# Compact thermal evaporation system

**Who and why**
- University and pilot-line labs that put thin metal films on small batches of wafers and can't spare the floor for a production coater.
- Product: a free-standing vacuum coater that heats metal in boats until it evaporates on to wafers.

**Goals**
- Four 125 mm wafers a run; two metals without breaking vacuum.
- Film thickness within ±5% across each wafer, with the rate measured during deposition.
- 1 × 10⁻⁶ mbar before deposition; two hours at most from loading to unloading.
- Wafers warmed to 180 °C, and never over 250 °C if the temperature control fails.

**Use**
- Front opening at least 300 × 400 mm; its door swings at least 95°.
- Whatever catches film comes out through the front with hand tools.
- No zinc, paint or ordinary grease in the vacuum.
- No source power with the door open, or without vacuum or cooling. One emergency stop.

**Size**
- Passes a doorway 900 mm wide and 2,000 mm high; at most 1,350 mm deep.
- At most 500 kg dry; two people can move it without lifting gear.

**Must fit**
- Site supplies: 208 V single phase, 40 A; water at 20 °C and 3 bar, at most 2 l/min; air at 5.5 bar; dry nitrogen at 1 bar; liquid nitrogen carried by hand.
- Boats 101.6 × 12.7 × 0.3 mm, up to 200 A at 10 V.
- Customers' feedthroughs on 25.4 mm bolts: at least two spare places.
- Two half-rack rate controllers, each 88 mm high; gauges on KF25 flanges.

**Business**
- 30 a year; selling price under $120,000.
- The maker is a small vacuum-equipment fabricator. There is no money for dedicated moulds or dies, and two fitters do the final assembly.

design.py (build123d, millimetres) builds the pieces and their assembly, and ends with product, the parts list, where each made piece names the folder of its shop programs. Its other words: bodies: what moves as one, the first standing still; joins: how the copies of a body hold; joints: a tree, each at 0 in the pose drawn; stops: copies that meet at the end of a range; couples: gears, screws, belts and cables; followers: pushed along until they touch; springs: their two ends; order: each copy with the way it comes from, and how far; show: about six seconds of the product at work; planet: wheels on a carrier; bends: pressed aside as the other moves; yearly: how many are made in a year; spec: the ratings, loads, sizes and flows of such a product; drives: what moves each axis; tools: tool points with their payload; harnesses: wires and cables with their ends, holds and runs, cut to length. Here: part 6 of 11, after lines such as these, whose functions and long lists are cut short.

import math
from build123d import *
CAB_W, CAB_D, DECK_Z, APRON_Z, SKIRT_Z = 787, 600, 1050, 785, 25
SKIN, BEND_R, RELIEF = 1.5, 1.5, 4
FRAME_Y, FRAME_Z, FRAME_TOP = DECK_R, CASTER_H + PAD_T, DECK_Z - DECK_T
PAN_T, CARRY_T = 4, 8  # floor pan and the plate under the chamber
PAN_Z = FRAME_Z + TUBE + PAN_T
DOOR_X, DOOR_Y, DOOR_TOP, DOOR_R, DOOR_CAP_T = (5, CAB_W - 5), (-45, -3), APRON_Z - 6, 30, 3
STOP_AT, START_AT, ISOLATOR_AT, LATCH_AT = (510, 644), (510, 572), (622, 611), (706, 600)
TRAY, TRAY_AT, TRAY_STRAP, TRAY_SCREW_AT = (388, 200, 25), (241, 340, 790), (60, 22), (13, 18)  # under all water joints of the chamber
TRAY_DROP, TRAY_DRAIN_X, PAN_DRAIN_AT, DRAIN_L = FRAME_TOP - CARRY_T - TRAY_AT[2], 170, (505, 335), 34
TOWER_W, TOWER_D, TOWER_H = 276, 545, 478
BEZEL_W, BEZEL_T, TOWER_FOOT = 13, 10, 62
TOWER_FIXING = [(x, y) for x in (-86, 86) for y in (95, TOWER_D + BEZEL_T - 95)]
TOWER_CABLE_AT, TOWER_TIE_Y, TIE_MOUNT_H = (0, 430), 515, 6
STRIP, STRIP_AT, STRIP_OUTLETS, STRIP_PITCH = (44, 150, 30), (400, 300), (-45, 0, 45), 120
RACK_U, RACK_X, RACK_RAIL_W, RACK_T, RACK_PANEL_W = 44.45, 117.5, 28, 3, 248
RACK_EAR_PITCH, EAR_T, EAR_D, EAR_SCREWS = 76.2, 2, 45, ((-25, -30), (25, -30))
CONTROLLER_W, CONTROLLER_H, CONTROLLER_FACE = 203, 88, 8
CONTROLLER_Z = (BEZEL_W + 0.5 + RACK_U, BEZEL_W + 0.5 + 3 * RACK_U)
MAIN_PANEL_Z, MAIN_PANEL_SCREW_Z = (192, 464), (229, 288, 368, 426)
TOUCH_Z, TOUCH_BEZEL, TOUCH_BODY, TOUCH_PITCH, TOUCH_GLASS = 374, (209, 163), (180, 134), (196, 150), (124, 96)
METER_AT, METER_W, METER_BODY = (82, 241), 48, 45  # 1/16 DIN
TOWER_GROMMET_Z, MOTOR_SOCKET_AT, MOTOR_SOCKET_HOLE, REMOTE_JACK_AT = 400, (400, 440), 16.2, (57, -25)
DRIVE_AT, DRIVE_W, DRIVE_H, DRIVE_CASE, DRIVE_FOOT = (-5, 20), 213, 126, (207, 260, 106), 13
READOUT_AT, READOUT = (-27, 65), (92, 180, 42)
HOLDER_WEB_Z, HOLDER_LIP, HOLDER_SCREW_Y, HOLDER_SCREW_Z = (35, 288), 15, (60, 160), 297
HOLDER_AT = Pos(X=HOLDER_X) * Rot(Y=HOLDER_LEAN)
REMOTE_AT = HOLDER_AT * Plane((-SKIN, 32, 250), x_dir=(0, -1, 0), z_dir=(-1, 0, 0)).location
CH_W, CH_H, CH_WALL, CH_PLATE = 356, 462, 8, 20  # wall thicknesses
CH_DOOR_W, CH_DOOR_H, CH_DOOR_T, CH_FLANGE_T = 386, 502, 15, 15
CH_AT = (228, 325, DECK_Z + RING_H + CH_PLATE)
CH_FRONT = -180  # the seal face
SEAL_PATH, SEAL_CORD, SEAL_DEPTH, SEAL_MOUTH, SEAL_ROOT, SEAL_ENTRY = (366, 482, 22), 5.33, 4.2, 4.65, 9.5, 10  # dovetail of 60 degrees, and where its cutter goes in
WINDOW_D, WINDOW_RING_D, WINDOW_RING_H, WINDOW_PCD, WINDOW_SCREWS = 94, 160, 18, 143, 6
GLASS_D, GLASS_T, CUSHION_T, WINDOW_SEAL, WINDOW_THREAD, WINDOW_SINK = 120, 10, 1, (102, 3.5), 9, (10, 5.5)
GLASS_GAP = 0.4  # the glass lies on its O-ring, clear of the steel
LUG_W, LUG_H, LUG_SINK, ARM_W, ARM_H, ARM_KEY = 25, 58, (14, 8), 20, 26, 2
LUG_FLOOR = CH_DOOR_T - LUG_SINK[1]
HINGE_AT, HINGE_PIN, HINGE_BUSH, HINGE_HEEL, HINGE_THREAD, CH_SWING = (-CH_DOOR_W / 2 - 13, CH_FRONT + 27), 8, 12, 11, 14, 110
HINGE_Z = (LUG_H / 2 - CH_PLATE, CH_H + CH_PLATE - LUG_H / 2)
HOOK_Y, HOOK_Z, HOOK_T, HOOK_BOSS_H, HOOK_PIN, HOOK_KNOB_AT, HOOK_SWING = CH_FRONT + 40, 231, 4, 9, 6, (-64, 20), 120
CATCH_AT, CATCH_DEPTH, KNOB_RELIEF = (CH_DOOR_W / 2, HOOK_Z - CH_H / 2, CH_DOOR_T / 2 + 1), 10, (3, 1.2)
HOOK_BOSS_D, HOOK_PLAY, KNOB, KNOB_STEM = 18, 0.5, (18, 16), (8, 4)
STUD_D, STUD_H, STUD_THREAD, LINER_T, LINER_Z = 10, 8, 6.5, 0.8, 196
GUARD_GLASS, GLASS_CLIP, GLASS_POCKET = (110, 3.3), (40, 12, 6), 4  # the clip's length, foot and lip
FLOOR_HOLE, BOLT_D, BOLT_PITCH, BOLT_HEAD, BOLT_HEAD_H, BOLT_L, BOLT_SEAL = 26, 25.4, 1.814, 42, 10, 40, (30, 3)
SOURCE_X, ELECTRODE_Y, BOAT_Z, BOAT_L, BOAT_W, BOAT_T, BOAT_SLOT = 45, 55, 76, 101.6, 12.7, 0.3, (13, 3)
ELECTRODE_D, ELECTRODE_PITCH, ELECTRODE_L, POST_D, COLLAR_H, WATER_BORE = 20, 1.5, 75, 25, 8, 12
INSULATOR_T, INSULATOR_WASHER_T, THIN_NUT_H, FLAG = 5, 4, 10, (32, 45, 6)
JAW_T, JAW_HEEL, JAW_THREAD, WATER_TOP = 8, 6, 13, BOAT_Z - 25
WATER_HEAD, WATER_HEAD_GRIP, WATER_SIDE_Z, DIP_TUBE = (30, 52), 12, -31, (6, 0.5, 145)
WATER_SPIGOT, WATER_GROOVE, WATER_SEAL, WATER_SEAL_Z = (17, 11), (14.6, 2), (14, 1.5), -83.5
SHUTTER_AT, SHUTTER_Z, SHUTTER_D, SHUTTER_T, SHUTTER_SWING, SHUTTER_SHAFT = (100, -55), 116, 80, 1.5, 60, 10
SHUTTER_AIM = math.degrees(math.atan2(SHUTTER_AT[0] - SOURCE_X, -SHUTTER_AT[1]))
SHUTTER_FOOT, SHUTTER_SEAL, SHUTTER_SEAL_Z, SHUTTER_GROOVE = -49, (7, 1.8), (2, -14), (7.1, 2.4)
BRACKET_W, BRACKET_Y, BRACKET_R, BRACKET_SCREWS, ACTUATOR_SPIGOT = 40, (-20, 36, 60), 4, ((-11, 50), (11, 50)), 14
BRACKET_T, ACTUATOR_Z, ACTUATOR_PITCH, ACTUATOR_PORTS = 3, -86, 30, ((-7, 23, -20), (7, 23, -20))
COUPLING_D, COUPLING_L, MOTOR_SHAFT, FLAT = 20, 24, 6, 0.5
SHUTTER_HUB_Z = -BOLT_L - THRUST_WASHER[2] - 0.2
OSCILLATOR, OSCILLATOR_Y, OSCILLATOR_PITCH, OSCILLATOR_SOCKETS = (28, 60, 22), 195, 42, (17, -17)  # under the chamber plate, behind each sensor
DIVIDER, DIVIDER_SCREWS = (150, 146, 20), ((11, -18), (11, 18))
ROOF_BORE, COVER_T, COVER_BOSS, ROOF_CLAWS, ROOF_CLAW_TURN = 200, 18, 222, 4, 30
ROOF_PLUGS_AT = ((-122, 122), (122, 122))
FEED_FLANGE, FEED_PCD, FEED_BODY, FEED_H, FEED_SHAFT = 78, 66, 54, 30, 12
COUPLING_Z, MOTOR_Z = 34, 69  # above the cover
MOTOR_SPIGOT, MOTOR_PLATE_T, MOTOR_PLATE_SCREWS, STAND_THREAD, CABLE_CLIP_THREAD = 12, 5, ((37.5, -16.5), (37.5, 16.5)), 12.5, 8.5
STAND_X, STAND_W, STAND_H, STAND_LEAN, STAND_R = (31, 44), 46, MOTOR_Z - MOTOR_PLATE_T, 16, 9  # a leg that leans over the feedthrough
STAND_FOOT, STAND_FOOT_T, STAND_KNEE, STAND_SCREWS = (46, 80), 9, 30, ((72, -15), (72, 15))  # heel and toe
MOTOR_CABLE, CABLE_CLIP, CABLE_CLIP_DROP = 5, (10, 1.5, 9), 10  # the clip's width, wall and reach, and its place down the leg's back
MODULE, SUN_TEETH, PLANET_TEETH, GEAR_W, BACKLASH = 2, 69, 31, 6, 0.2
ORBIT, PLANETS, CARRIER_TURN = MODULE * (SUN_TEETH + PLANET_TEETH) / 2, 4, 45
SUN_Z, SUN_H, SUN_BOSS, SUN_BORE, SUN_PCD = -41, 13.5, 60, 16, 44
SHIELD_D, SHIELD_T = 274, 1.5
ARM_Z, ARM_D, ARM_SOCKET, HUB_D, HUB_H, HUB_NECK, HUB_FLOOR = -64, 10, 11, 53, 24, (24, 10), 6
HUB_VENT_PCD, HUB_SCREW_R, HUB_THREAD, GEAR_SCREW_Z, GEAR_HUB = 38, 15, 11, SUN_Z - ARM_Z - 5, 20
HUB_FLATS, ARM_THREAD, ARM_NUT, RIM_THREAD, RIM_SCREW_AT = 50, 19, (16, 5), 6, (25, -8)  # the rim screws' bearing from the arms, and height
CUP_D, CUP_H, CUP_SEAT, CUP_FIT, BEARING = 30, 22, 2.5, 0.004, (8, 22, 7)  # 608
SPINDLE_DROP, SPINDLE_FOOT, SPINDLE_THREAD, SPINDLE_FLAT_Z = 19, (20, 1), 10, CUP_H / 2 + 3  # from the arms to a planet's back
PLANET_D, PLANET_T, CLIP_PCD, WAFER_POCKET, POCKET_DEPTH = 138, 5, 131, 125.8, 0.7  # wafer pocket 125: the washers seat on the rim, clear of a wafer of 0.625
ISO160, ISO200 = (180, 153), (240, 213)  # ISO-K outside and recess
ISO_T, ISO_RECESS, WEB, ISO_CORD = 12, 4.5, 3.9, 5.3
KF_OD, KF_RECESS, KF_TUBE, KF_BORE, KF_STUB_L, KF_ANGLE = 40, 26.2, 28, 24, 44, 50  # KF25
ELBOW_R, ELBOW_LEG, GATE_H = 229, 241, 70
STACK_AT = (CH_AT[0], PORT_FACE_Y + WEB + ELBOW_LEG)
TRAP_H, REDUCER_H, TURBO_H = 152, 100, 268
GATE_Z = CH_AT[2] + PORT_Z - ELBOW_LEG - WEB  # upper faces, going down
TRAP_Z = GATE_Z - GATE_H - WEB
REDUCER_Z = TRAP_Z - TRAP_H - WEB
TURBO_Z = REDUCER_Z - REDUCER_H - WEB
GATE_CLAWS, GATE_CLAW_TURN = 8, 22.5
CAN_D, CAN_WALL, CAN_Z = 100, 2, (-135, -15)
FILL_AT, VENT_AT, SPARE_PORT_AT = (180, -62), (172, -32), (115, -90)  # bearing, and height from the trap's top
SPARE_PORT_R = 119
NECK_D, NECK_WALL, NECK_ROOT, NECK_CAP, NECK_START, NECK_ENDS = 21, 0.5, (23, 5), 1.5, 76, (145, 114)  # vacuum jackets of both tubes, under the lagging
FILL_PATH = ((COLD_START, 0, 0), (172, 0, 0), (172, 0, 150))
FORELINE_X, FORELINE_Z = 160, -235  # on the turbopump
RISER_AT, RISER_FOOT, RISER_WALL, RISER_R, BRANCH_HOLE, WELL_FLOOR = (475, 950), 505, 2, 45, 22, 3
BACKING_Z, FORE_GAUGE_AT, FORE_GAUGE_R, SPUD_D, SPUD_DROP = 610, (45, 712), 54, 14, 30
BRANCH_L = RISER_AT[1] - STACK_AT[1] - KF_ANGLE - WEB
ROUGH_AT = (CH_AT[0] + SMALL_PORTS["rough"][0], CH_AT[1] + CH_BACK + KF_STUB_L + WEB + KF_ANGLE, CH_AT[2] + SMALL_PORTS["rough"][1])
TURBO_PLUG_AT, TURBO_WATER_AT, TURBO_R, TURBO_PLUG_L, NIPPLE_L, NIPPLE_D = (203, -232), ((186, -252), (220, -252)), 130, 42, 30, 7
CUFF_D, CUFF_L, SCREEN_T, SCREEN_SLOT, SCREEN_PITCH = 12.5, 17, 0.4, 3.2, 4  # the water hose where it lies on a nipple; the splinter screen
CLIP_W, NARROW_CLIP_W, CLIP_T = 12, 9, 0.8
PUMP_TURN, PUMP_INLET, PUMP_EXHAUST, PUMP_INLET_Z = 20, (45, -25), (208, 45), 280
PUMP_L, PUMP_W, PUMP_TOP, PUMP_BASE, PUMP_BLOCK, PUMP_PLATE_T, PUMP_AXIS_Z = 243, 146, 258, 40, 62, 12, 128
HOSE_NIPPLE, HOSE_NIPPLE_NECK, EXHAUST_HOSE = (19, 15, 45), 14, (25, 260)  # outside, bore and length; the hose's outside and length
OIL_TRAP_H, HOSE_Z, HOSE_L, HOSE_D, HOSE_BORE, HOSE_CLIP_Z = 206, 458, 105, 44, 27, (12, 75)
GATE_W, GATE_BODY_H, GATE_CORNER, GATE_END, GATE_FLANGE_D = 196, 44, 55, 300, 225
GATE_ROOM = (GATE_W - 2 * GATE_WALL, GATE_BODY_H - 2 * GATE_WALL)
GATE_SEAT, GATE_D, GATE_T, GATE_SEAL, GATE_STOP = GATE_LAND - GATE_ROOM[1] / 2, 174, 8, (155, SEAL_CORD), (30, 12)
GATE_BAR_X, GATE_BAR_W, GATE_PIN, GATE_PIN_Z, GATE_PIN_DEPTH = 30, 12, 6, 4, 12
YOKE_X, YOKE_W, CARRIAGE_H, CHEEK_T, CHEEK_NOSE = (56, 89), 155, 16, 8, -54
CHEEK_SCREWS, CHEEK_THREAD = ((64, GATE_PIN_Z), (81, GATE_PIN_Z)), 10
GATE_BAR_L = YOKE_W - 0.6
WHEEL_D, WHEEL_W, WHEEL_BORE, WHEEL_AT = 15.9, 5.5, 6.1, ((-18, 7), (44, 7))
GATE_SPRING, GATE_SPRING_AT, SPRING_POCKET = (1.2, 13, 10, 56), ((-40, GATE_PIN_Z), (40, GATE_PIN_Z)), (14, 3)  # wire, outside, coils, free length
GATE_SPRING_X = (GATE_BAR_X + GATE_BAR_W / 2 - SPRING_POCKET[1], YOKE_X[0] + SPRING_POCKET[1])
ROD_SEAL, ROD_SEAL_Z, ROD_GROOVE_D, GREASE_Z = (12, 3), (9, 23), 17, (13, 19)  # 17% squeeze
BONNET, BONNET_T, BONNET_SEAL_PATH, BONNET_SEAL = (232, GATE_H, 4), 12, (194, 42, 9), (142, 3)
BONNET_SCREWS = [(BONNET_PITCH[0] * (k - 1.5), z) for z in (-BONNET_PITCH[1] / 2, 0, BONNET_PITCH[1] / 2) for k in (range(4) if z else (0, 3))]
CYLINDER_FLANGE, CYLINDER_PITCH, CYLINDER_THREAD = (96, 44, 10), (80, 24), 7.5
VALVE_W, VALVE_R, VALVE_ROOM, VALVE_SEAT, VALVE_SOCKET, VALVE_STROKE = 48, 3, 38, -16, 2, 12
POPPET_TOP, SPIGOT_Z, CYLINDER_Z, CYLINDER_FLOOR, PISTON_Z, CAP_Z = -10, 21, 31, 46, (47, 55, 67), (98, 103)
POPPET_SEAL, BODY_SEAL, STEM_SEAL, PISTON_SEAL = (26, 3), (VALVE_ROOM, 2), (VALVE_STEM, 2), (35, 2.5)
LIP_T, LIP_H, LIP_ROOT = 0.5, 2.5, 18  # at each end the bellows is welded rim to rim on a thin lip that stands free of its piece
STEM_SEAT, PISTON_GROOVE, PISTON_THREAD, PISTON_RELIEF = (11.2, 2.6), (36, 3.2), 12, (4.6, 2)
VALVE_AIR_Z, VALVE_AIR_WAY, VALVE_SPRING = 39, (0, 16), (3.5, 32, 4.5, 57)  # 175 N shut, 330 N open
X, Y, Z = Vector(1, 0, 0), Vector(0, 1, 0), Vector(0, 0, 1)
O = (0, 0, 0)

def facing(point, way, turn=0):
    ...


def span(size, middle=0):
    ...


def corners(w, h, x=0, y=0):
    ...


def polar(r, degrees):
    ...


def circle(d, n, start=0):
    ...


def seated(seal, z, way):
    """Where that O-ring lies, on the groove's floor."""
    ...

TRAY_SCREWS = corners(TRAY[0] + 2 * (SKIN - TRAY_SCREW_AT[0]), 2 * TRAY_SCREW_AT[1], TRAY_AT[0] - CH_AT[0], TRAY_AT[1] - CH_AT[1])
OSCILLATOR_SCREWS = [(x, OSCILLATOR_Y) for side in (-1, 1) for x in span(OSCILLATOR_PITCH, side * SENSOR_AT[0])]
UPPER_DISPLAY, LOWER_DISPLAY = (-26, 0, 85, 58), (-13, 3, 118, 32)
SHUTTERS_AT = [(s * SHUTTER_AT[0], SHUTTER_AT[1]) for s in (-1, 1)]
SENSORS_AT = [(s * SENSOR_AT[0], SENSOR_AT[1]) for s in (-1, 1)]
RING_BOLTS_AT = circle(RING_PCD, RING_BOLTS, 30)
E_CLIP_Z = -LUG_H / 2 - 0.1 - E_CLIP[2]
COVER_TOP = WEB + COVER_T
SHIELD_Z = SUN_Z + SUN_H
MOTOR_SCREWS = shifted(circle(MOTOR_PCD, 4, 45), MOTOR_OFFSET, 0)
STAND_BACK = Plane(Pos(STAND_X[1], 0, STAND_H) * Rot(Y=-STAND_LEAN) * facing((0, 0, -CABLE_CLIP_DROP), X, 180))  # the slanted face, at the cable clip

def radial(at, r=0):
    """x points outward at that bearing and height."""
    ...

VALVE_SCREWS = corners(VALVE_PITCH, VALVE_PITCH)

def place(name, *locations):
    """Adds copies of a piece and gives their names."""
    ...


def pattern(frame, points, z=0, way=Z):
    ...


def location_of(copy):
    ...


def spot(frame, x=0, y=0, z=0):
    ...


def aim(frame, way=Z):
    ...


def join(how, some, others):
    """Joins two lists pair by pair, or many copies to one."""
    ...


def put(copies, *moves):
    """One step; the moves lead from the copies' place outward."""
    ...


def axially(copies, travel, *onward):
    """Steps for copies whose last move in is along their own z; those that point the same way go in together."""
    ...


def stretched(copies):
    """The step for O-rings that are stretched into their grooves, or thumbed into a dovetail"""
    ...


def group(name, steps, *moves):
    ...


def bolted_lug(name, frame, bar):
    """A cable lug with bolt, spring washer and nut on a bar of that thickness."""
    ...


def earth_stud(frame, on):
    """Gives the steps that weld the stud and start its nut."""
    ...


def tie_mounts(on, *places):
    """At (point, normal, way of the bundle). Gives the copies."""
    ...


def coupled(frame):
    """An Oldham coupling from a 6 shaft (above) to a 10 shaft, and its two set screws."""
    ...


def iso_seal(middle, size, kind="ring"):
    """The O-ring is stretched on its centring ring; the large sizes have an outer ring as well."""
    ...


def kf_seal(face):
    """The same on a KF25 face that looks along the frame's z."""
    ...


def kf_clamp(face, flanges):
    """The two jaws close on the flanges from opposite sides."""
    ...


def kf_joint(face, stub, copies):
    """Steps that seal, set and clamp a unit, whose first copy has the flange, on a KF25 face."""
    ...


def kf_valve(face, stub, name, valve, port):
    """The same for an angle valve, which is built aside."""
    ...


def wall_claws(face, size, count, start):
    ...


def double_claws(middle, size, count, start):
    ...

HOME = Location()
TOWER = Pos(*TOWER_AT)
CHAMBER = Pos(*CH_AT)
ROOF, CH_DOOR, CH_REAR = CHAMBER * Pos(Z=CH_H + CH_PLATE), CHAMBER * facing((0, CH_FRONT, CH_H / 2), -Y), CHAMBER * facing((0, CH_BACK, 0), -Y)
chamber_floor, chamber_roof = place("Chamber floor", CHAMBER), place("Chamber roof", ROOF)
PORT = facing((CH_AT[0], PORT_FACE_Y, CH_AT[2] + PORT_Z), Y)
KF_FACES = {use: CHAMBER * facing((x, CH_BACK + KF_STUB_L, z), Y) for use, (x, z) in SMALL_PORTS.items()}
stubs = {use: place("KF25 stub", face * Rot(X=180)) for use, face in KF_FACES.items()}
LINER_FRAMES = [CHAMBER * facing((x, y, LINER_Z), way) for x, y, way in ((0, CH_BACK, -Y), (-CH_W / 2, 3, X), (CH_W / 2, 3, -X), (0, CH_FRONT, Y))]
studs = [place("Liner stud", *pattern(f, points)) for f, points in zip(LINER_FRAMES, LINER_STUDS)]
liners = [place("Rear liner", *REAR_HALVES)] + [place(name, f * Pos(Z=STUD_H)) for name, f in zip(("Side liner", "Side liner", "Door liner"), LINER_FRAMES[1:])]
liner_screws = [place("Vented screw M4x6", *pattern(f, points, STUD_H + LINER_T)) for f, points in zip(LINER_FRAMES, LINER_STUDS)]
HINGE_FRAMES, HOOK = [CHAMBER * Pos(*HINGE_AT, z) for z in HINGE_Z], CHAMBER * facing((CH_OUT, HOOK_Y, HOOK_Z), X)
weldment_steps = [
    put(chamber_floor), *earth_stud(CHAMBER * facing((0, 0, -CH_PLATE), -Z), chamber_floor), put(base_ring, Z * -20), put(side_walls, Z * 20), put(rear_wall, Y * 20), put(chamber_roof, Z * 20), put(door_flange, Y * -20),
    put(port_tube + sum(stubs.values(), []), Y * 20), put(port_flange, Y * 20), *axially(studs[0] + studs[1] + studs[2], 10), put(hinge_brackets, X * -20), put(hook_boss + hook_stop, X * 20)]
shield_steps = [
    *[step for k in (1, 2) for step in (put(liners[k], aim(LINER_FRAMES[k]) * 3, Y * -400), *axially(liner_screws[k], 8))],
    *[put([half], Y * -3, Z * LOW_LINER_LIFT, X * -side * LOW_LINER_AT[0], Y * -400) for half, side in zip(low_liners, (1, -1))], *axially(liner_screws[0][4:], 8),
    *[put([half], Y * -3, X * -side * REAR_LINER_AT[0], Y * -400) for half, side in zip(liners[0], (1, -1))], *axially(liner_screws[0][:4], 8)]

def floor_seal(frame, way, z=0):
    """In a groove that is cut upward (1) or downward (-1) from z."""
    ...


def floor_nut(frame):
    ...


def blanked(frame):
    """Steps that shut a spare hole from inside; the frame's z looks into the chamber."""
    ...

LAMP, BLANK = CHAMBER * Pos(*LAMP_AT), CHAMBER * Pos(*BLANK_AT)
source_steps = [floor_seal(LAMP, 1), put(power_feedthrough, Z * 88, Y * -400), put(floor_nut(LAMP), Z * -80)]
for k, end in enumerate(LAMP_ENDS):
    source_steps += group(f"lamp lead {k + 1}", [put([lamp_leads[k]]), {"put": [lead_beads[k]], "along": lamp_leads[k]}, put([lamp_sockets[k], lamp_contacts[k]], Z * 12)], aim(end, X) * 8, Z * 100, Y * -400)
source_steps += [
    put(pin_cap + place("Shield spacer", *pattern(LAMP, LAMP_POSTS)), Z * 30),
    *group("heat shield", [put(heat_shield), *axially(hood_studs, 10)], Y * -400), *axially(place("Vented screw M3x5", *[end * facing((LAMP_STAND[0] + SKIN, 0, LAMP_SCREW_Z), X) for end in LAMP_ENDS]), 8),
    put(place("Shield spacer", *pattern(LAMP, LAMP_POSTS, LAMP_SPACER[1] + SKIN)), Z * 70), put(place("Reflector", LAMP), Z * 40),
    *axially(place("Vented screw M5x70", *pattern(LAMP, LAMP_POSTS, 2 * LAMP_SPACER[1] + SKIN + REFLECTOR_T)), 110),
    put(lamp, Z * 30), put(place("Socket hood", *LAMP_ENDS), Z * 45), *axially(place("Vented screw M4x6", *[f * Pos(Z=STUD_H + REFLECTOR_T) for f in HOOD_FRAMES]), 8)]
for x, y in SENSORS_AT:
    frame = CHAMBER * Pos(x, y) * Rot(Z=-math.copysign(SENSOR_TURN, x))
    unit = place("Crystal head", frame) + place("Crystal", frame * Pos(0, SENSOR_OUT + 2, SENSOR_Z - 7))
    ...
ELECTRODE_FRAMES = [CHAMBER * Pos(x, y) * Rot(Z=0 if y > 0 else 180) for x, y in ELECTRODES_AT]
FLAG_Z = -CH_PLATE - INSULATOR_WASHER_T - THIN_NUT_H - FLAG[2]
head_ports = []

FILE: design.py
for k, frame in enumerate(ELECTRODE_FRAMES):
    head = frame * Pos(Z=WATER_HEAD_GRIP - ELECTRODE_L) * Rot(Z=180)
    water_head, dip_tube = place("Water head", head), place("Dip tube", head * Pos(Z=10 - WATER_HEAD[1]))
    join("solder", dip_tube, water_head)
    head_ports.append(place("Push fitting", head * facing((0, 0, -WATER_HEAD[1]), -Z), head * facing((0, WATER_HEAD[0] / 2, WATER_SIDE_Z), Y)))
    source_steps += [
        floor_seal(frame, -1), put(place("Insulator", frame), Z * 25), floor_seal(frame, -1, INSULATOR_T), put(place("Electrode", frame), Z * 100),
        put(place("Insulator washer", frame * Pos(Z=-CH_PLATE - INSULATOR_WASHER_T)), Z * -70), put(place("Thin nut M20", frame * Pos(Z=FLAG_Z + FLAG[2])), Z * -70),
        *group(f"cable flag {k + 1}", [put(place("Cable flag", frame * Pos(Z=FLAG_Z))), *bolted_lug("Angled lug", frame * facing((0, FLAG[1], FLAG_Z), -Z, 180), FLAG[2])], Z * -60),
        put(place("Thin nut M20", frame * Pos(Z=FLAG_Z - THIN_NUT_H)), Z * -60), put(place("Thin nut M20", head), Z * -60),
        stretched(place("Water seal", frame * Pos(Z=WATER_SEAL_Z))), *group(f"water head {k + 1}", [put(water_head), put(dip_tube, Z * 50)], Z * -135),
        *axially(head_ports[k], 8)]
boats, jaws = place("Boat", *pattern(CHAMBER, [(-SOURCE_X, 0), (SOURCE_X, 0)], BOAT_Z)), place("Boat jaw", *[f * Pos(Z=BOAT_Z) for f in ELECTRODE_FRAMES])
join("clamp", jaws, boats[:1] * 2 + boats[1:] * 2)
shield_steps += [put(place("Divider", CHAMBER), Z * 100, Y * -300), *axially(place("Vented screw M4x6", *pattern(CHAMBER, DIVIDER_SCREWS, SKIN)), 100, Y * -300)]
source_steps += [
    put(boats, Z * 20), put(jaws, Z * 20), *axially(place("Vented screw M6x18", *[f * Pos(Z=BOAT_Z + JAW_T) for f in ELECTRODE_FRAMES]), 25),
    *blanked(BLANK), *[step for frame in pattern(CHAMBER, ROOF_PLUGS_AT, CH_H, -Z) for step in blanked(frame)]]
shutters = []

for k, (x, y) in enumerate(SHUTTERS_AT):
    frame = CHAMBER * Pos(x, y)
    shut = frame * Rot(Z=math.copysign(SHUTTER_AIM, x))
    shaft, shaft_seals = place("Shutter shaft", shut), place("Shaft seal", *[shut * Pos(Z=z) for z in SHUTTER_SEAL_Z])
    coupling, set_screws = coupled(shut * Pos(Z=SHUTTER_HUB_Z - COUPLING_L / 2) * Rot(X=180))
    thrust = place("Thrust washer", shut * Pos(Z=SHUTTER_HUB_Z))  # the air pushes the shaft into the chamber with 8 N
    vane, blade = place("Actuator vane", shut * Pos(Z=ACTUATOR_Z)), place("Shutter blade", shut * Pos(Z=SHUTTER_Z))
    washer, screw = place("Wide washer M5", shut * Pos(Z=SHUTTER_Z + SHUTTER_T)), place("Vented screw M5x10", shut * Pos(Z=SHUTTER_Z + SHUTTER_T + 1.2))
    shutters.append(shaft + shaft_seals + thrust + coupling + set_screws + vane + blade + washer + screw)
    source_steps += [
        floor_seal(frame, -1), put(place("Shutter gland", frame), Z * 50), put(floor_nut(frame), Z * -120), put(place("Actuator bracket", frame), Z * -120),
        *axially(place("Cap screw M5x10", *pattern(frame, BRACKET_SCREWS, -CH_PLATE - BRACKET_T, -Z)), 120),
        *group(f"shutter shaft {k + 1}", [put(shaft), stretched(shaft_seals)], Z * 80), *[put(copies, Z * -10, X * math.copysign(50, x)) for copies in (thrust, coupling)],
        put(place("Actuator case", frame * Pos(Z=ACTUATOR_Z)) + vane, Z * -30),
        *axially(place("Cap screw M4x8", *pattern(frame, [(u, 0) for u in span(ACTUATOR_PITCH)], ACTUATOR_Z + BRACKET_T)), 10), *axially(set_screws, 8)]
    source_steps += axially(place("Air throttle", *[frame * Pos(Z=ACTUATOR_Z) * facing(at, Y) for at in ACTUATOR_PORTS]), 6)
    shield_steps += [put(blade, Z * 10), put(washer, Z * 10), put(screw, Z * 15)]

# ---- Roof drive and planetary ----
COVER, ARMS, TURNED = ROOF * Pos(Z=COVER_TOP), ROOF * Pos(Z=ARM_Z), Rot(Z=CARRIER_TURN)
CARRIER = ARMS * TURNED
feed_housing, feed_shaft = place("Feedthrough housing", COVER), place("Feedthrough shaft", COVER * TURNED)
gearmotor, motor_shaft = place("Gearmotor", COVER * Pos(Z=MOTOR_Z)), place("Motor shaft", COVER * Pos(Z=MOTOR_Z) * TURNED)
roof_coupling, roof_set_screws = coupled(COVER * Pos(Z=COUPLING_Z + COUPLING_L / 2) * TURNED)
BEARINGS = [CARRIER_TURN + 360 * k / PLANETS for k in range(PLANETS)]
CUP_FRAMES = [ARMS * Rot(Z=a) * Pos(X=ORBIT) for a in BEARINGS]
hub, arms, cups = place("Carrier hub", CARRIER), place("Carrier arm", *[ARMS * Rot(Z=a) * facing(O, X) for a in BEARINGS]), place("Bearing cup", *CUP_FRAMES)
hub_set_screw = place("Set screw M4x5", CARRIER * facing((FEED_SHAFT / 2 - FLAT + 5, 0, (HUB_H + HUB_NECK[1]) / 2), X))
HUB_FACES = pattern(CARRIER, [(0, 0), polar(HUB_SCREW_R, 45)], -HUB_H / 2, -Z)
hub_washer, hub_lock = place("Washer M5", *HUB_FACES), place("Lock washer M5", HUB_FACES[0] * Pos(Z=1))
hub_screw = place("Vented screw M5x16", HUB_FACES[0] * Pos(Z=2.8)) + place("Vented screw M5x10", HUB_FACES[1] * Pos(Z=1))
arm_nuts = place("Thin nut M10", *[location_of(arm) * Pos(Z=HUB_FLATS / 2) for arm in arms])
rim_screws = place("Vented screw M3x5", *[ARMS * Rot(Z=a) * radial(RIM_SCREW_AT, HUB_D / 2) * facing(O, X) for a in BEARINGS])
join("weld", arms * 2, cups + arm_nuts)  # TIG
join("weld", arm_nuts, hub)
carrier = hub + arms + arm_nuts + rim_screws + cups + hub_set_screw + hub_washer + hub_lock + hub_screw + feed_shaft + motor_shaft + roof_coupling + roof_set_screws
carrier_steps = [put(hub), *axially(rim_screws, 8)]
for arm, cup, nut, frame in zip(arms, cups, arm_nuts, CUP_FRAMES):
    carrier_steps += group(f"arm of {cup}", [put([arm]), put([cup], aim(frame, X) * 10), *axially([nut], -20)], aim(frame, X) * 15)
planets = []
for cup, frame, bearing in zip(cups, CUP_FRAMES, BEARINGS):
    spun = frame * Rot(Z=bearing * SUN_TEETH / PLANET_TEETH)
    face, seats = spun * Pos(Z=-SPINDLE_DROP - PLANET_T), [frame * Pos(Z=z) for z in (-CUP_H / 2, CUP_H / 2 - BEARING[2])]
    outer, inner = place("Bearing outer ring", *seats), place("Bearing inner ring", *seats)
    spindle, gear, planet = place("Planet spindle", spun), place("Planet gear", spun), place("Planet", face)
    set_screw = place("Set screw M4x5", spun * facing((BEARING[0] / 2 - FLAT + 5, 0, GEAR_SCREW_Z), X))
    centre_screw = place("Sunk screw M4x12", face * facing((0, 0, POCKET_DEPTH + 0.2), -Z))
    clips, clip_screws = place("Wide washer M3", *pattern(face, circle(CLIP_PCD, 3), 0, -Z)), place("Vented screw M3x5", *pattern(face, circle(CLIP_PCD, 3), -0.8, -Z))
    join("press", outer, [cup])
    join("press", inner, spindle)
    carrier += outer
    planets.append(spindle + inner + gear + planet + set_screw + centre_screw + clips + clip_screws)
    carrier_steps += [*group(f"spindle of {cup}", [put(spindle), put(outer[:1] + inner[:1], Z * 45)], Z * -50),
                      put(outer[1:] + inner[1:], Z * 30), put(gear, Z * 25), *axially(set_screw, 8),  # a sleeve presses on both rings of the upper bearing
                      put(planet, Z * -10), put(centre_screw + clips, Z * -15), put(clip_screws, Z * -8)]
motor_stand, motor_plate = place("Motor stand", COVER), place("Motor plate", COVER * Pos(Z=STAND_H))
LEAD_CLIP = COVER * STAND_BACK.location
lead_clip, roof_tie = place("Cable clip", LEAD_CLIP), tie_mounts(chamber_roof, (spot(ROOF, 168, 30), Z, X))
roof_steps = [
    *iso_seal(ROOF * Pos(Z=WEB / 2), "ISO200"), put(place("Roof cover", ROOF * Pos(Z=WEB)), Z * 20), *wall_claws(ROOF, ISO200, ROOF_CLAWS, ROOF_CLAW_TURN),
    put(place("Feedthrough seal", COVER * seated(BOLT_SEAL, 0, -1)), Z * 10), put(feed_housing + feed_shaft, Z * 110),
    *axially(place("Cap screw M5x16", *pattern(COVER, circle(FEED_PCD, 4, 45), 10)), 20), put(roof_coupling, Z * 20),
    *axially(roof_set_screws[:1], 8),
    *group("motor stand", [
        put(motor_stand),
        *group("motor", [put(motor_plate), put(gearmotor + motor_shaft, Z * 30), *axially(place("Button screw M4x10", *pattern(COVER, MOTOR_SCREWS, STAND_H, -Z)), 12)], Z * 30),
        *axially(place("Sunk screw M4x16", *pattern(COVER, MOTOR_PLATE_SCREWS, MOTOR_Z - 0.2)), 20),
        *axially(lead_clip, 10), *axially(place("Button screw M4x10", LEAD_CLIP * Pos(CABLE_CLIP[2], 0, 2 * CABLE_CLIP[1])), 12)], Z * 70),
    *axially(place("Cap screw M5x16", *pattern(COVER, STAND_SCREWS, STAND_FOOT_T)), 20), *axially(roof_set_screws[1:], 8), *axially(roof_tie, 30),
    put(place("Sun sleeve", ROOF * Pos(Z=SHIELD_Z + SHIELD_T)), Z * -85, Y * -260), put(place("Roof shield", ROOF * Pos(Z=SHIELD_Z)), Z * -50, Y * -340),
    put(place("Sun gear", ROOF * Pos(Z=SUN_Z)), Z * -50, Y * -300), *axially(place("Vented screw M5x55", *pattern(ROOF, circle(SUN_PCD, 4), SUN_Z, -Z)), 90, Y * -300),
    *group("carrier", carrier_steps, Z * -40, Y * -360), put(hub_washer, Z * -25, Y * -300), put(hub_lock, Z * -25, Y * -300), put(hub_screw, Z * -40, Y * -300),
    *axially(hub_set_screw, 8, Z * -2, X * 20, Y * -300)]
chamber_steps = [
    *group("chamber", weldment_steps + source_steps + roof_steps + shield_steps, Z * 120),
    *axially(place("Hex bolt M8x25", *pattern(Pos(*CH_AT[:2]), RING_BOLTS_AT, FRAME_TOP - CARRY_T, -Z)), 330, Y * -520)]

# ---- Under the chamber ----
PLATE_UNDER, TRAY_FRAME = Pos(*CH_AT[:2], FRAME_TOP - CARRY_T), Pos(*TRAY_AT)
oscillators = place("Oscillator", *pattern(PLATE_UNDER, [(x, OSCILLATOR_Y) for x, _ in SENSORS_AT], 0, -Z))
drip_tray, tray_ends = place("Drip tray", TRAY_FRAME), place("Tray end", *[TRAY_FRAME * Rot(Z=turn) * Pos(X=-TRAY[0] / 2 - SKIN) for turn in (0, 180)])
DRAIN_FRAMES = [TRAY_FRAME * Pos(TRAY_DRAIN_X, 0, SKIN), facing((*PAN_DRAIN_AT, PAN_Z - PAN_T), -Z)]
drains, drain_nuts = place("Drain outlet", *DRAIN_FRAMES), place("Thin nut M14", *[f * facing((0, 0, -t), -Z) for f, t in zip(DRAIN_FRAMES, (SKIN, PAN_T))])
join("weld", tray_ends, drip_tray)  # TIG, tight
chamber_steps += [
    put(oscillators, Z * -300, Y * -600), *axially(place("Button screw M4x6", *pattern(PLATE_UNDER, OSCILLATOR_SCREWS, -1.5, -Z)), 300, Y * -600),
    put(drains[1:], Z * -40), put(drain_nuts[1:], Z * 60, X * 80, Y * -420),
    *group("drip tray", [put(drip_tray), put(tray_ends[:1], X * -30), put(tray_ends[1:], X * 30), put(drains[:1], Z * 70, Y * -150), put(drain_nuts[:1], Z * -40)], Z * -280, Y * -520),
    *axially(place("Button screw M5x8", *pattern(PLATE_UNDER, TRAY_SCREWS, -SKIN, -Z)), 200, Y * -160, Z * -90, Y * -360)]

# ---- Chamber door ----
WINDOW = CH_DOOR * Pos(Z=CH_DOOR_T)
chamber_door, door_seal = place("Chamber door", CH_DOOR), place("Door seal", CH_DOOR * Pos(Z=SEAL_DEPTH - SEAL_CORD / 2))
LUG_FRAMES = [CHAMBER * facing((HINGE_AT[0], CH_FRONT, z), -Y) for z in HINGE_Z]
lugs, lug_screws = place("Hinge lug", *LUG_FRAMES), place("Cap screw M8x16", *[f * Pos(Z=LUG_FLOOR) for f in LUG_FRAMES])
hinge_arms, bushes = place("Hinge arm", *HINGE_FRAMES), place("Hinge bush", *[f * Pos(Z=-ARM_H / 2) for f in HINGE_FRAMES])
hinge_pins, pin_clips = place("Hinge pin", *HINGE_FRAMES), place("Pin clip", *[f * Pos(Z=E_CLIP_Z) for f in HINGE_FRAMES])
catch_pin = place("Catch pin", CH_DOOR * facing(CATCH_AT, X) * Pos(Z=-CATCH_DEPTH))
window = [place("Window seal", WINDOW * seated(WINDOW_SEAL, GLASS_GAP, -1)), place("Window glass", WINDOW * Pos(Z=GLASS_GAP)), place("Window cushion", WINDOW * Pos(Z=GLASS_GAP + GLASS_T)),
          place("Window ring", WINDOW), place("Cap screw M5x20", *pattern(WINDOW, circle(WINDOW_PCD, WINDOW_SCREWS), WINDOW_RING_H - WINDOW_SINK[1]))]
hook, hook_knob = place("Door hook", HOOK * Pos(Z=HOOK_BOSS_H)), place("Hook knob", HOOK * Pos(*HOOK_KNOB_AT, HOOK_BOSS_H + HOOK_T))
HOOK_END = HOOK * Pos(Z=HOOK_BOSS_H + HOOK_T + HOOK_PLAY)
GUARD = LINER_FRAMES[3] * Pos(0, CH_H / 2 - LINER_Z, STUD_H + LINER_T)
guard_glass = place("Guard glass", GUARD)
glass_clips = place("Glass clip", *[GUARD * Rot(Z=turn) * Pos(Y=GUARD_GLASS[0] / 2 + play) for turn, play in ((90, 0.3), (180, 0), (270, 0.3))])
join("weld", glass_clips, liners[3])  # spot welded
join("rests", guard_glass, glass_clips[1:2])
join("weld", lugs + studs[3], chamber_door)  # TIG
join("press", bushes + catch_pin, hinge_arms + chamber_door)
join("glue", hook_knob, hook)  # thread locker
chamber_door_body = chamber_door + door_seal + lugs + lug_screws + hinge_arms + bushes + catch_pin + sum(window, []) + studs[3] + liners[3] + liner_screws[3] + glass_clips + guard_glass
chamber_door_steps = [
    *[step for k in (0, 1) for step in group(f"hinge arm {k + 1}", [put([hinge_arms[k]]), put([bushes[k]], Z * -30)], X * -40)], put(hinge_pins, Z * 65), put(pin_clips, X * -12),
    *group("chamber door", [put(chamber_door), put(lugs, X * -10), put(studs[3], Y * 10), put(catch_pin, X * 15), *[put(copies, Y * -25) for copies in window],
                            stretched(door_seal), *group("door liner", [put(liners[3]), put(glass_clips, Y * 10)], Y * 10),
                            put(liner_screws[3], Y * 10), put(guard_glass, Z * 80, Y * 20)], Y * -40),
    put(lug_screws, Y * -30), *group("hook", [put(hook), put(hook_knob, X * 10)], X * 15), put(place("Wide washer M5", HOOK_END), X * 10),
    put(place("Cap screw M5x10", HOOK_END * Pos(Z=1.2)), X * 15)]

# ---- Pump stack, hung from the chamber's port ----
STACK = Pos(*STACK_AT)
TRAP, TURBO, DOWN = STACK * Pos(Z=TRAP_Z), STACK * Pos(Z=TURBO_Z), Rot(X=180)
ELBOW, GATE = Pos(*spot(PORT, z=WEB)), STACK * Pos(Z=GATE_Z - GATE_H / 2)
elbow, elbow_flanges = place("Elbow", ELBOW), place("Weld flange", PORT * Pos(Z=WEB), STACK * Pos(Z=GATE_Z + WEB))
join("weld", elbow_flanges, elbow)  # TIG

GATE_MOUTH = GATE * facing((GATE_END + BONNET_T, 0, 0), X)
CHEEK_FRAMES = [GATE * facing((0, y, 0), -Y) for y in span(YOKE_W + CHEEK_T)]
gate_halves = place("Gate casing", GATE) + place("Gate roof", GATE)
gate_stop = place("Gate stop", GATE * Pos(-(GATE_ROOM[0] + GATE_D) / 4, 0, GATE_SEAT + GATE_T))
gate_flanges = place("Gate flange", GATE * Pos(Z=-GATE_H / 2), GATE * Pos(Z=GATE_H / 2) * DOWN)
bonnet_flange, gate_bonnet = place("Bonnet flange", GATE_MOUTH * Pos(Z=-BONNET_T)), place("Gate bonnet", GATE_MOUTH)
ROD_GLAND_FRAME = GATE_MOUTH * DOWN
rod_gland, rod_seals = place("Rod gland", ROD_GLAND_FRAME), place("Rod seal", *[ROD_GLAND_FRAME * Pos(Z=z) for z in ROD_SEAL_Z])
gate_cylinder, gate_piston, yoke = place("Gate cylinder", GATE), place("Gate piston", GATE), place("Carriage yoke", GATE)
stem_screw = place("Vented screw M5x40", GATE * facing((YOKE_X[0], 0, 0), -X))
gate_springs = place("Gate spring", *[GATE * facing((GATE_SPRING_X[0], y, z), X) for y, z in GATE_SPRING_AT])
gate, gate_seal = place("Gate", GATE), place("Gate seal", GATE * Pos(Z=GATE_SEAT + SEAL_DEPTH - SEAL_CORD / 2))
gate_bars = place("Gate bar", *[GATE * Pos(X=x) for x in span(2 * GATE_BAR_X)])
ramp_pins = place("Ramp pin", *[GATE * facing((x, side * (GATE_BAR_L / 2 - GATE_PIN_DEPTH), GATE_PIN_Z), Y * side) for side in (-1, 1) for x in span(2 * GATE_BAR_X)])
carriage, gate_wheels, cheek_steps = gate_piston + yoke + stem_screw + gate_springs, [], []
for frame, side, name in zip(CHEEK_FRAMES, (1, -1), ("front cheek", "rear cheek")):
    cheek, axles = place("Carriage cheek", frame), place("Wheel pin", *pattern(frame, WHEEL_AT, -side * (CHEEK_T / 2 + 0.2), Z * side))
    rollers, screws = place("Carriage wheel", *pattern(frame, WHEEL_AT, side * (CHEEK_T + WHEEL_W + 0.2) / 2, Z * side)), place("Vented screw M4x16", *pattern(frame, CHEEK_SCREWS, side * CHEEK_T / 2, Z * side))
    join("press", axles, cheek)
    carriage += cheek + axles + screws
    gate_wheels += rollers
    cheek_steps += [*group(name, [put(cheek), *axially(axles, 15)], Y * -15 * side), *axially(screws + rollers, 20)]
join("weld", gate_halves[1:], gate_halves[:1])  # electron beam, full penetration, ground flush
join("weld", gate_flanges + bonnet_flange * 2, gate_halves * 2)  # TIG, from inside
join("solder", gate_stop, gate_halves[:1])  # silver braze
join("weld", gate_bars, gate)
join("weld", rod_gland, gate_bonnet)  # on the vacuum side
join("press", ramp_pins, gate_bars * 2)
gate_steps = [
    put(gate_halves[:1]), put(gate_flanges[:1], Z * -20), put(gate_stop, Z * 40), *group("gate roof", [put(gate_halves[1:]), put(gate_flanges[1:], Z * 20)], Z * 20),
    put(bonnet_flange, X * 20),
    *group("gate works", [
        put(gate_bonnet), put(rod_gland, X * -20), stretched(rod_seals), put(gate_cylinder + gate_piston, X * 245),
        *axially(place("Cap screw M5x16", *pattern(GATE_MOUTH, corners(*CYLINDER_PITCH), BONNET_T + CYLINDER_FLANGE[2])), 20),
        put(place("Bonnet seal", GATE_MOUTH * seated(BONNET_SEAL, 0, 1)), X * -240), put(yoke, X * -20), put(stem_screw + gate_springs, X * -45),
        *group("gate", [put(gate), put(gate_bars, Z * 10), *axially(ramp_pins, 15), stretched(gate_seal)], X * -45), *cheek_steps], X * 420),
    *axially(place("Cap screw M6x20", *pattern(GATE_MOUTH, BONNET_SCREWS, BONNET_T)), 25)]

trap_shell, trap_flanges = place("Trap shell", TRAP), place("Weld flange", TRAP * DOWN, TRAP * Pos(Z=-TRAP_H))
can, lids = place("Cold can", TRAP), place("Can lid", TRAP * Pos(Z=CAN_Z[0] - CAN_WALL), TRAP * Pos(Z=CAN_Z[1]))
fill_tube, boil_off_tube = place("Fill tube", TRAP * radial(FILL_AT)), place("Boil off tube", TRAP * radial(VENT_AT))
necks = [place(name, TRAP * radial(at, NECK_START) * facing(O, X))[0] for name, at in (("Fill neck", FILL_AT), ("Boil off neck", VENT_AT))]
lagging, funnel = place("Fill lagging", TRAP * radial(FILL_AT)), place("Funnel", TRAP * radial(FILL_AT) * Pos(*FILL_PATH[2]))
SPARE_FACE = TRAP * radial(SPARE_PORT_AT, SPARE_PORT_R) * facing(O, X, 30)
spare_stub = place("KF25 stub", SPARE_FACE * DOWN)
reducer_tube = place("Reducer tube", STACK * Pos(Z=REDUCER_Z - REDUCER_H + ISO_T - 2))
reducer_flanges = place("Weld flange", STACK * Pos(Z=REDUCER_Z) * DOWN) + place("Reducer flange", STACK * Pos(Z=REDUCER_Z - REDUCER_H))
turbo_case, turbo_base, turbo_rotor = place("Turbo case", TURBO), place("Turbo base", TURBO), place("Turbo rotor", TURBO)
TURBO_PLUG = TURBO * radial(TURBO_PLUG_AT, TURBO_R) * facing(O, X)
turbo_plug = place("Turbo plug", TURBO_PLUG)
water_clips = place("Water clip", *[TURBO * radial(at, TURBO_R + NIPPLE_L - NARROW_CLIP_W - 3) * facing(O, X, -90) for at in TURBO_WATER_AT])
cuffs = place("Hose cuff", *[TURBO * radial(at, TURBO_R + NIPPLE_L - CUFF_L) * facing(O, X) for at in TURBO_WATER_AT])
join("press", cuffs, turbo_base)
join("clamp", water_clips, cuffs)
join("weld", trap_flanges + necks + spare_stub, trap_shell)  # TIG
join("weld", fill_tube + boil_off_tube, necks)
join("weld", lids + fill_tube + boil_off_tube, can)
join("rests", funnel, fill_tube)
join("weld", reducer_flanges, reducer_tube)
join("glue", fill_tube + boil_off_tube, lagging)
stack_steps = [
    *iso_seal(PORT * Pos(Z=WEB / 2), "ISO160"), *group("elbow", [put(elbow), put(elbow_flanges[:1], Y * -10), put(elbow_flanges[1:], Z * -10)], Y * 40),
    *double_claws(PORT * Pos(Z=WEB / 2), ISO160, 4, 45),
    *iso_seal(STACK * Pos(Z=GATE_Z + WEB / 2) * DOWN, "ISO160"), *group("gate valve", gate_steps, Z * -10, Y * 300), *wall_claws(STACK * Pos(Z=GATE_Z), ISO160, GATE_CLAWS, GATE_CLAW_TURN),
    *iso_seal(TRAP * Pos(Z=WEB / 2) * DOWN, "ISO160"),
    *group("trap", [put(trap_shell), *axially(necks, 10), put(fill_tube, aim(radial(FILL_AT), X) * 105), put(can, X * 6, Z * 140), put(boil_off_tube, aim(radial(VENT_AT), X) * 70),
                    put(lids[:1], Z * -60), put(lids[1:], Z * 20), put(spare_stub, aim(SPARE_FACE) * 10), put(trap_flanges[:1], Z * 10), put(trap_flanges[1:], Z * -10),
                    {"put": lagging, "in_place": "wound"}], Z * -20), put(funnel, Z * 40),
    *wall_claws(TRAP * Pos(Z=WEB) * DOWN, ISO160, GATE_CLAWS, GATE_CLAW_TURN), *kf_joint(SPARE_FACE, spare_stub, place("KF25 blank", SPARE_FACE * Pos(Z=WEB))),
    *iso_seal(STACK * Pos(Z=REDUCER_Z + WEB / 2) * DOWN, "ISO160"),
    *group("reducer", [put(reducer_tube), put(reducer_flanges[:1], Z * 10), put(reducer_flanges[1:], Z * -10)], Z * -20),
    *double_claws(STACK * Pos(Z=REDUCER_Z + WEB / 2) * DOWN, ISO160, 4, 20),
    *iso_seal(TURBO * Pos(Z=WEB / 2) * DOWN, "ISO200", "screen ring"), put(turbo_case + turbo_base + turbo_rotor, Z * -20), *double_claws(TURBO * Pos(Z=WEB / 2), ISO200, 6, 30),
    *axially(turbo_plug + cuffs, 20), *axially(water_clips, 15)]
for use, name in (("vent", "Vent valve"), ("switch", "Vacuum switch"), ("ion", "Ion gauge"), ("convection", "Convection gauge")):
    stack_steps += kf_joint(KF_FACES[use], stubs[use], place(name, KF_FACES[use] * Pos(Z=WEB)))

# ---- Roughing line ----
ROUGH, BACKING = Plane(ROUGH_AT, x_dir=X, z_dir=Y).location, Pos(RISER_AT[0], STACK_AT[1], BACKING_Z) * Rot(Z=90)


def angle_valve(frame):
    """Gives the stubs at its inlet and outlet, what moves with the poppet, and the steps that build it."""
    half = VALVE_W / 2
    body, ports = place("Valve body", frame), place("Valve stub", frame * Pos(Z=-KF_ANGLE), frame * facing((KF_ANGLE, 0, 0), -X))
    poppet, keeper, seat_seal = place("Valve poppet", frame), place("Seal keeper", frame), place("Poppet seal", frame * seated(POPPET_SEAL, VALVE_SEAT, 1))
    bonnet, bellows = place("Valve bonnet", frame), place("Valve bellows", frame * Pos(Z=SPIGOT_Z - LIP_H) * DOWN)
    piston, piston_seal = place("Valve piston", frame), place("Piston seal", frame * Pos(Z=sum(PISTON_Z[:2]) / 2))
    join("weld", ports + bellows + keeper, body * 2 + bonnet + poppet)  # TIG; the bellows' other end is welded to the poppet's lip
    join("glue", piston, poppet)  # thread locker
    steps = [
        put(body), *axially(ports, -10), *axially(place("Body seal", frame * seated(BODY_SEAL, half, -1)), 10),
        *group(f"insert of {body[0]}", [put(bonnet), *axially(bellows, 10), *axially(poppet, -75), *axially(keeper, -10), stretched(seat_seal)], aim(frame) * 45),
        *axially(place("Stem seal", frame * Pos(Z=CYLINDER_Z + STEM_SEAT[1] / 2)), 30), *axially(place("Valve cylinder", frame), 30),
        *group(f"piston of {body[0]}", [put(piston), stretched(piston_seal)], aim(frame) * 55),
        *axially(place("Valve spring", frame * Pos(Z=PISTON_Z[1])), 45), *axially(place("Valve cap", frame), 25), *axially(place("Cap screw M5x90", *pattern(frame, VALVE_SCREWS, CAP_Z[1])), 95)]
    air = place("Push fitting", frame * facing((0, half, VALVE_AIR_Z), Y))
    return {"in": ports[:1], "out": ports[1:], "air": air[0], "moving": poppet + keeper + seat_seal + piston + piston_seal, "steps": steps + axially(air, 10)}


roughing, backing = angle_valve(ROUGH), angle_valve(BACKING)
RISER = Pos(*RISER_AT)

PUMP = RISER * Rot(Z=PUMP_TURN) * Pos(-PUMP_INLET[0], -PUMP_INLET[1])
ROUGH_OUT, FORELINE, INLET = ROUGH * facing((KF_ANGLE, 0, 0), X, 180), TURBO * facing((FORELINE_X, 0, FORELINE_Z), X, 180), RISER * Pos(Z=PUMP_INLET_Z) * Rot(Z=-90)
BACKING_IN, BACKING_OUT, FORE_GAUGE = BACKING * facing((0, 0, -KF_ANGLE), -Z, 180), RISER * facing((0, -BRANCH_L, BACKING_Z), -Y, 90), RISER * radial(FORE_GAUGE_AT, FORE_GAUGE_R)
vane_pump = place("Vane pump", PUMP) + place("Pump motor", PUMP) + place("Pump knob", *pattern(PUMP, [(212, -40), (28, 45)], PUMP_TOP))
oil_trap, hose = place("Oil trap", INLET * Pos(Z=WEB)), place("Pump hose", RISER * Pos(Z=HOSE_Z))
hose_clips = place("Hose clip", *[RISER * Pos(Z=HOSE_Z + z) * Rot(Z=120) for z in HOSE_CLIP_Z])
riser, riser_stub = place("Riser", RISER * Pos(Z=RISER_FOOT)), place("KF25 stub", ROUGH_OUT * Pos(Z=WEB))
branch = place("Riser branch", RISER * facing((0, -BRANCH_L, BACKING_Z), Y))
spud, gauge_well = place("Gauge spud", FORE_GAUGE * facing((0, 0, -SPUD_DROP), -X)), place("Gauge well", FORE_GAUGE)
bellows_hose = place("Bellows hose", Pos(*spot(FORELINE, z=WEB)))
EXHAUST = PUMP * Pos(*PUMP_EXHAUST, PUMP_INLET_Z) * Rot(Z=180)
nipple, exhaust_hose = place("Hose nipple", EXHAUST * Pos(Z=WEB)), place("Exhaust hose", EXHAUST * Pos(Z=WEB + HOSE_NIPPLE_NECK))
exhaust_clip = place("Exhaust clip", EXHAUST * Pos(Z=WEB + HOSE_NIPPLE_NECK + 8))
join("press", nipple, exhaust_hose)
join("clamp", exhaust_clip, exhaust_hose)
join("weld", riser_stub + branch + spud, riser)  # TIG
join("weld", gauge_well, spud)
join("clamp", hose_clips, hose)
join("press", oil_trap + riser, hose)
roughing_steps = [
    *kf_valve(KF_FACES["rough"], stubs["rough"], "roughing valve", roughing, "in"), *kf_seal(ROUGH_OUT), *kf_seal(FORELINE),
    *group("roughing line", [
        put(riser), put(riser_stub, X * -10), put(branch, Y * -20), *axially(spud, -10), put(gauge_well, aim(FORE_GAUGE, X) * 10),
        put(hose, Z * -70), put(hose_clips, Z * -100), put(oil_trap, Z * -50),
        *kf_joint(INLET * Pos(Z=WEB) * DOWN, oil_trap, vane_pump), *kf_valve(BACKING_OUT, branch, "backing valve", backing, "out"),
        *kf_joint(BACKING_IN, backing["in"], bellows_hose), *kf_joint(FORE_GAUGE, gauge_well, place("Foreline gauge", FORE_GAUGE * Pos(Z=WEB)))], X * 8, Y * 500),
    *kf_clamp(ROUGH_OUT, roughing["out"] + riser_stub), *kf_clamp(FORELINE, turbo_base + bellows_hose),
    *kf_joint(EXHAUST, vane_pump[:1], nipple), put(exhaust_hose, Z * 40), put(exhaust_clip, Z * 260)]

# ---- Instrument tower ----
RACK, TOWER_BACK, TOWER_LEFT = TOWER * facing((0, BEZEL_T, 0), -Y), TOWER * facing((0, TOWER_D - SKIN, 0), Y), TOWER * facing((-TOWER_W / 2, 0, 0), X)
PANEL_FACE, HOLDER = RACK * Pos(Z=RACK_T), TOWER * HOLDER_AT
tower_sides, tower_top = place("Tower left side", TOWER) + place("Tower right side", TOWER), place("Tower top", TOWER * Pos(Z=TOWER_H - SKIN))
stiles = place("Bezel stile", *[TOWER * Pos(x, BEZEL_T / 2) for x in span(TOWER_W - BEZEL_W)])
bars = place("Bezel bar", *[TOWER * Pos(0, BEZEL_T / 2, z) for z in span(TOWER_H - BEZEL_W, TOWER_H / 2)])
rack_rails = place("Rack rail", *[TOWER * facing((0, y, 0), way) for y in (BEZEL_T + RACK_T / 2, TOWER_D - SKIN - RACK_T / 2) for way in (Y, -Y)])
HOLDER_FIXING = [(y, HOLDER_SCREW_Z) for y in HOLDER_SCREW_Y]
holder, holder_nuts = place("Remote holder", HOLDER), place("Clinch nut M5", *pattern(TOWER_LEFT, HOLDER_FIXING, SKIN))
MOTOR_SOCKET, OUTLETS = TOWER_LEFT * facing((*MOTOR_SOCKET_AT, 0), -Z), TOWER_LEFT * Pos(*STRIP_AT, SKIN)
remote, remote_cord = place("Hand remote", TOWER * REMOTE_AT), place("Remote cord", TOWER)
tower_tie = tie_mounts(tower_top, *[(spot(TOWER, x, TOWER_TIE_Y, TOWER_H), Z, Y) for x in (0, -100, -50, 50)])
wall_ties = tie_mounts(tower_sides[1:], ((CAB_W - SKIN, 440, 1270), -X, Z)) + tie_mounts(tower_sides[:1], (spot(TOWER_LEFT, 480, 175, SKIN), X, Z))
TOUCH, METER, DRIVE = PANEL_FACE * Pos(0, TOUCH_Z), PANEL_FACE * Pos(*METER_AT), TOWER * Pos(*DRIVE_AT, TOWER_H)
touch_panel, touch_glass = place("Touch panel", TOUCH), place("Touch glass", TOUCH * Pos(Z=3))
heat_controller, meter_collar = place("Heat controller", METER), place("Meter collar", METER * Pos(Z=-RACK_T))
drive_case, readout = place("Drive case", DRIVE), place("Gauge readout", TOWER * Pos(*READOUT_AT, TOWER_H + DRIVE_FOOT + DRIVE_CASE[2]))
join("weld", tower_sides, tower_top)  # TIG, ground flush
join("weld", stiles + rack_rails, tower_sides * 3)
join("weld", bars * 2, stiles[:1] * 2 + stiles[1:] * 2)
join("press", holder_nuts, tower_sides[:1])
join("press", meter_collar, heat_controller)  # its pawls catch in ribs on the case
join("glue", touch_glass, touch_panel)
join("magnet", remote, holder)
join("rests", drive_case + readout, tower_top + drive_case)
tower_steps = [
    *group("tower", [
        put(tower_sides[:1]), *axially(holder_nuts, 5), *earth_stud(TOWER_LEFT * Pos(480, 120, SKIN), tower_sides[:1]), put(tower_top, X * 10),
        put(tower_sides[1:], X * 10), put(stiles, Y * -10), put(bars, Y * -15),
        put(rack_rails[::2], X * 110, Z * -500), put(rack_rails[1::2], X * -110, Z * -500), *axially(wall_ties, 50, Y * 200),
        put(holder, X * -20), *axially(place("Button screw M5x8", *pattern(TOWER_LEFT, HOLDER_FIXING, -SKIN, -Z)), 10),
        *axially(place("Outlet strip", OUTLETS), 50, Y * 200), *axially(place("Button screw M4x6", *pattern(OUTLETS, [(0, y) for y in span(STRIP_PITCH)], -SKIN, -Z)), 10),
        *axially(place("Motor socket", MOTOR_SOCKET), 25), *axially(place("Thin nut M16", TOWER_LEFT * Pos(*MOTOR_SOCKET_AT, SKIN)), 50, Y * 200)], Z * 20, Y * -620),
    *axially(place("Button screw M5x8", *pattern(TOWER, TOWER_FIXING, SKIN)), 40, Y * -520),
    *group("instrument panel", [
        put(place("Instrument panel", PANEL_FACE)), put(touch_panel + touch_glass, Y * -70),
        *axially(place("Button screw M4x6", *pattern(TOUCH, corners(*TOUCH_PITCH), -RACK_T, -Z)), 8),
        put(heat_controller + place("Meter glass", METER * Pos(0, 6, 3.5)), Y * -90), put(meter_collar, Y * 90)], Y * -100),
    *axially(place("Rack screw", *pattern(PANEL_FACE, [(s * RACK_X, z) for s in (-1, 1) for z in MAIN_PANEL_SCREW_Z])), 15)]
for name, z, display in zip(("Lower", "Upper"), CONTROLLER_Z, (LOWER_DISPLAY, UPPER_DISPLAY)):
    frame = RACK * Pos(0, z)
    ears = [frame, frame * Rot(Z=180)]
    unit = place(f"{name} controller", frame) + place(f"{name} keypad", frame) + place(f"{name} display", frame * Pos(*display[:2], 6))
    tower_steps += group(f"{name.lower()} controller", [
        put(unit), *[put(place("Rack ear", ear), aim(ear, X) * 10) for ear in ears],
        *axially(place("Button screw M4x6", *[f for ear in ears for f in pattern(ear * facing(O, X), EAR_SCREWS, CONTROLLER_W / 2 + EAR_T)]), 8)], Y * -320)
    tower_steps += axially(place("Rack screw", *pattern(frame, corners(2 * RACK_X, RACK_EAR_PITCH), EAR_T)), 15)
join("press", remote_cord, ["Upper controller-1"])  # a plug in its jack
tower_steps += [put(drive_case + place("Drive front", DRIVE), Z * 20), put(readout + tower_tie, Z * 30), put(remote + remote_cord, Y * -5, X * -30, Y * -120)]

# ---- Cabinet door ----
DOOR = facing((0, DOOR_Y[0], 0), -Y)
STOP, START, ISOLATOR, LATCH = (DOOR * Pos(*at) for at in (STOP_AT, START_AT, ISOLATOR_AT, LATCH_AT))
door_skin, door_caps = place("Door skin", HOME), place("Door cap", *[facing((x, 0, 0), X) for x in (DOOR_X[0], DOOR_X[1] - DOOR_CAP_T)])
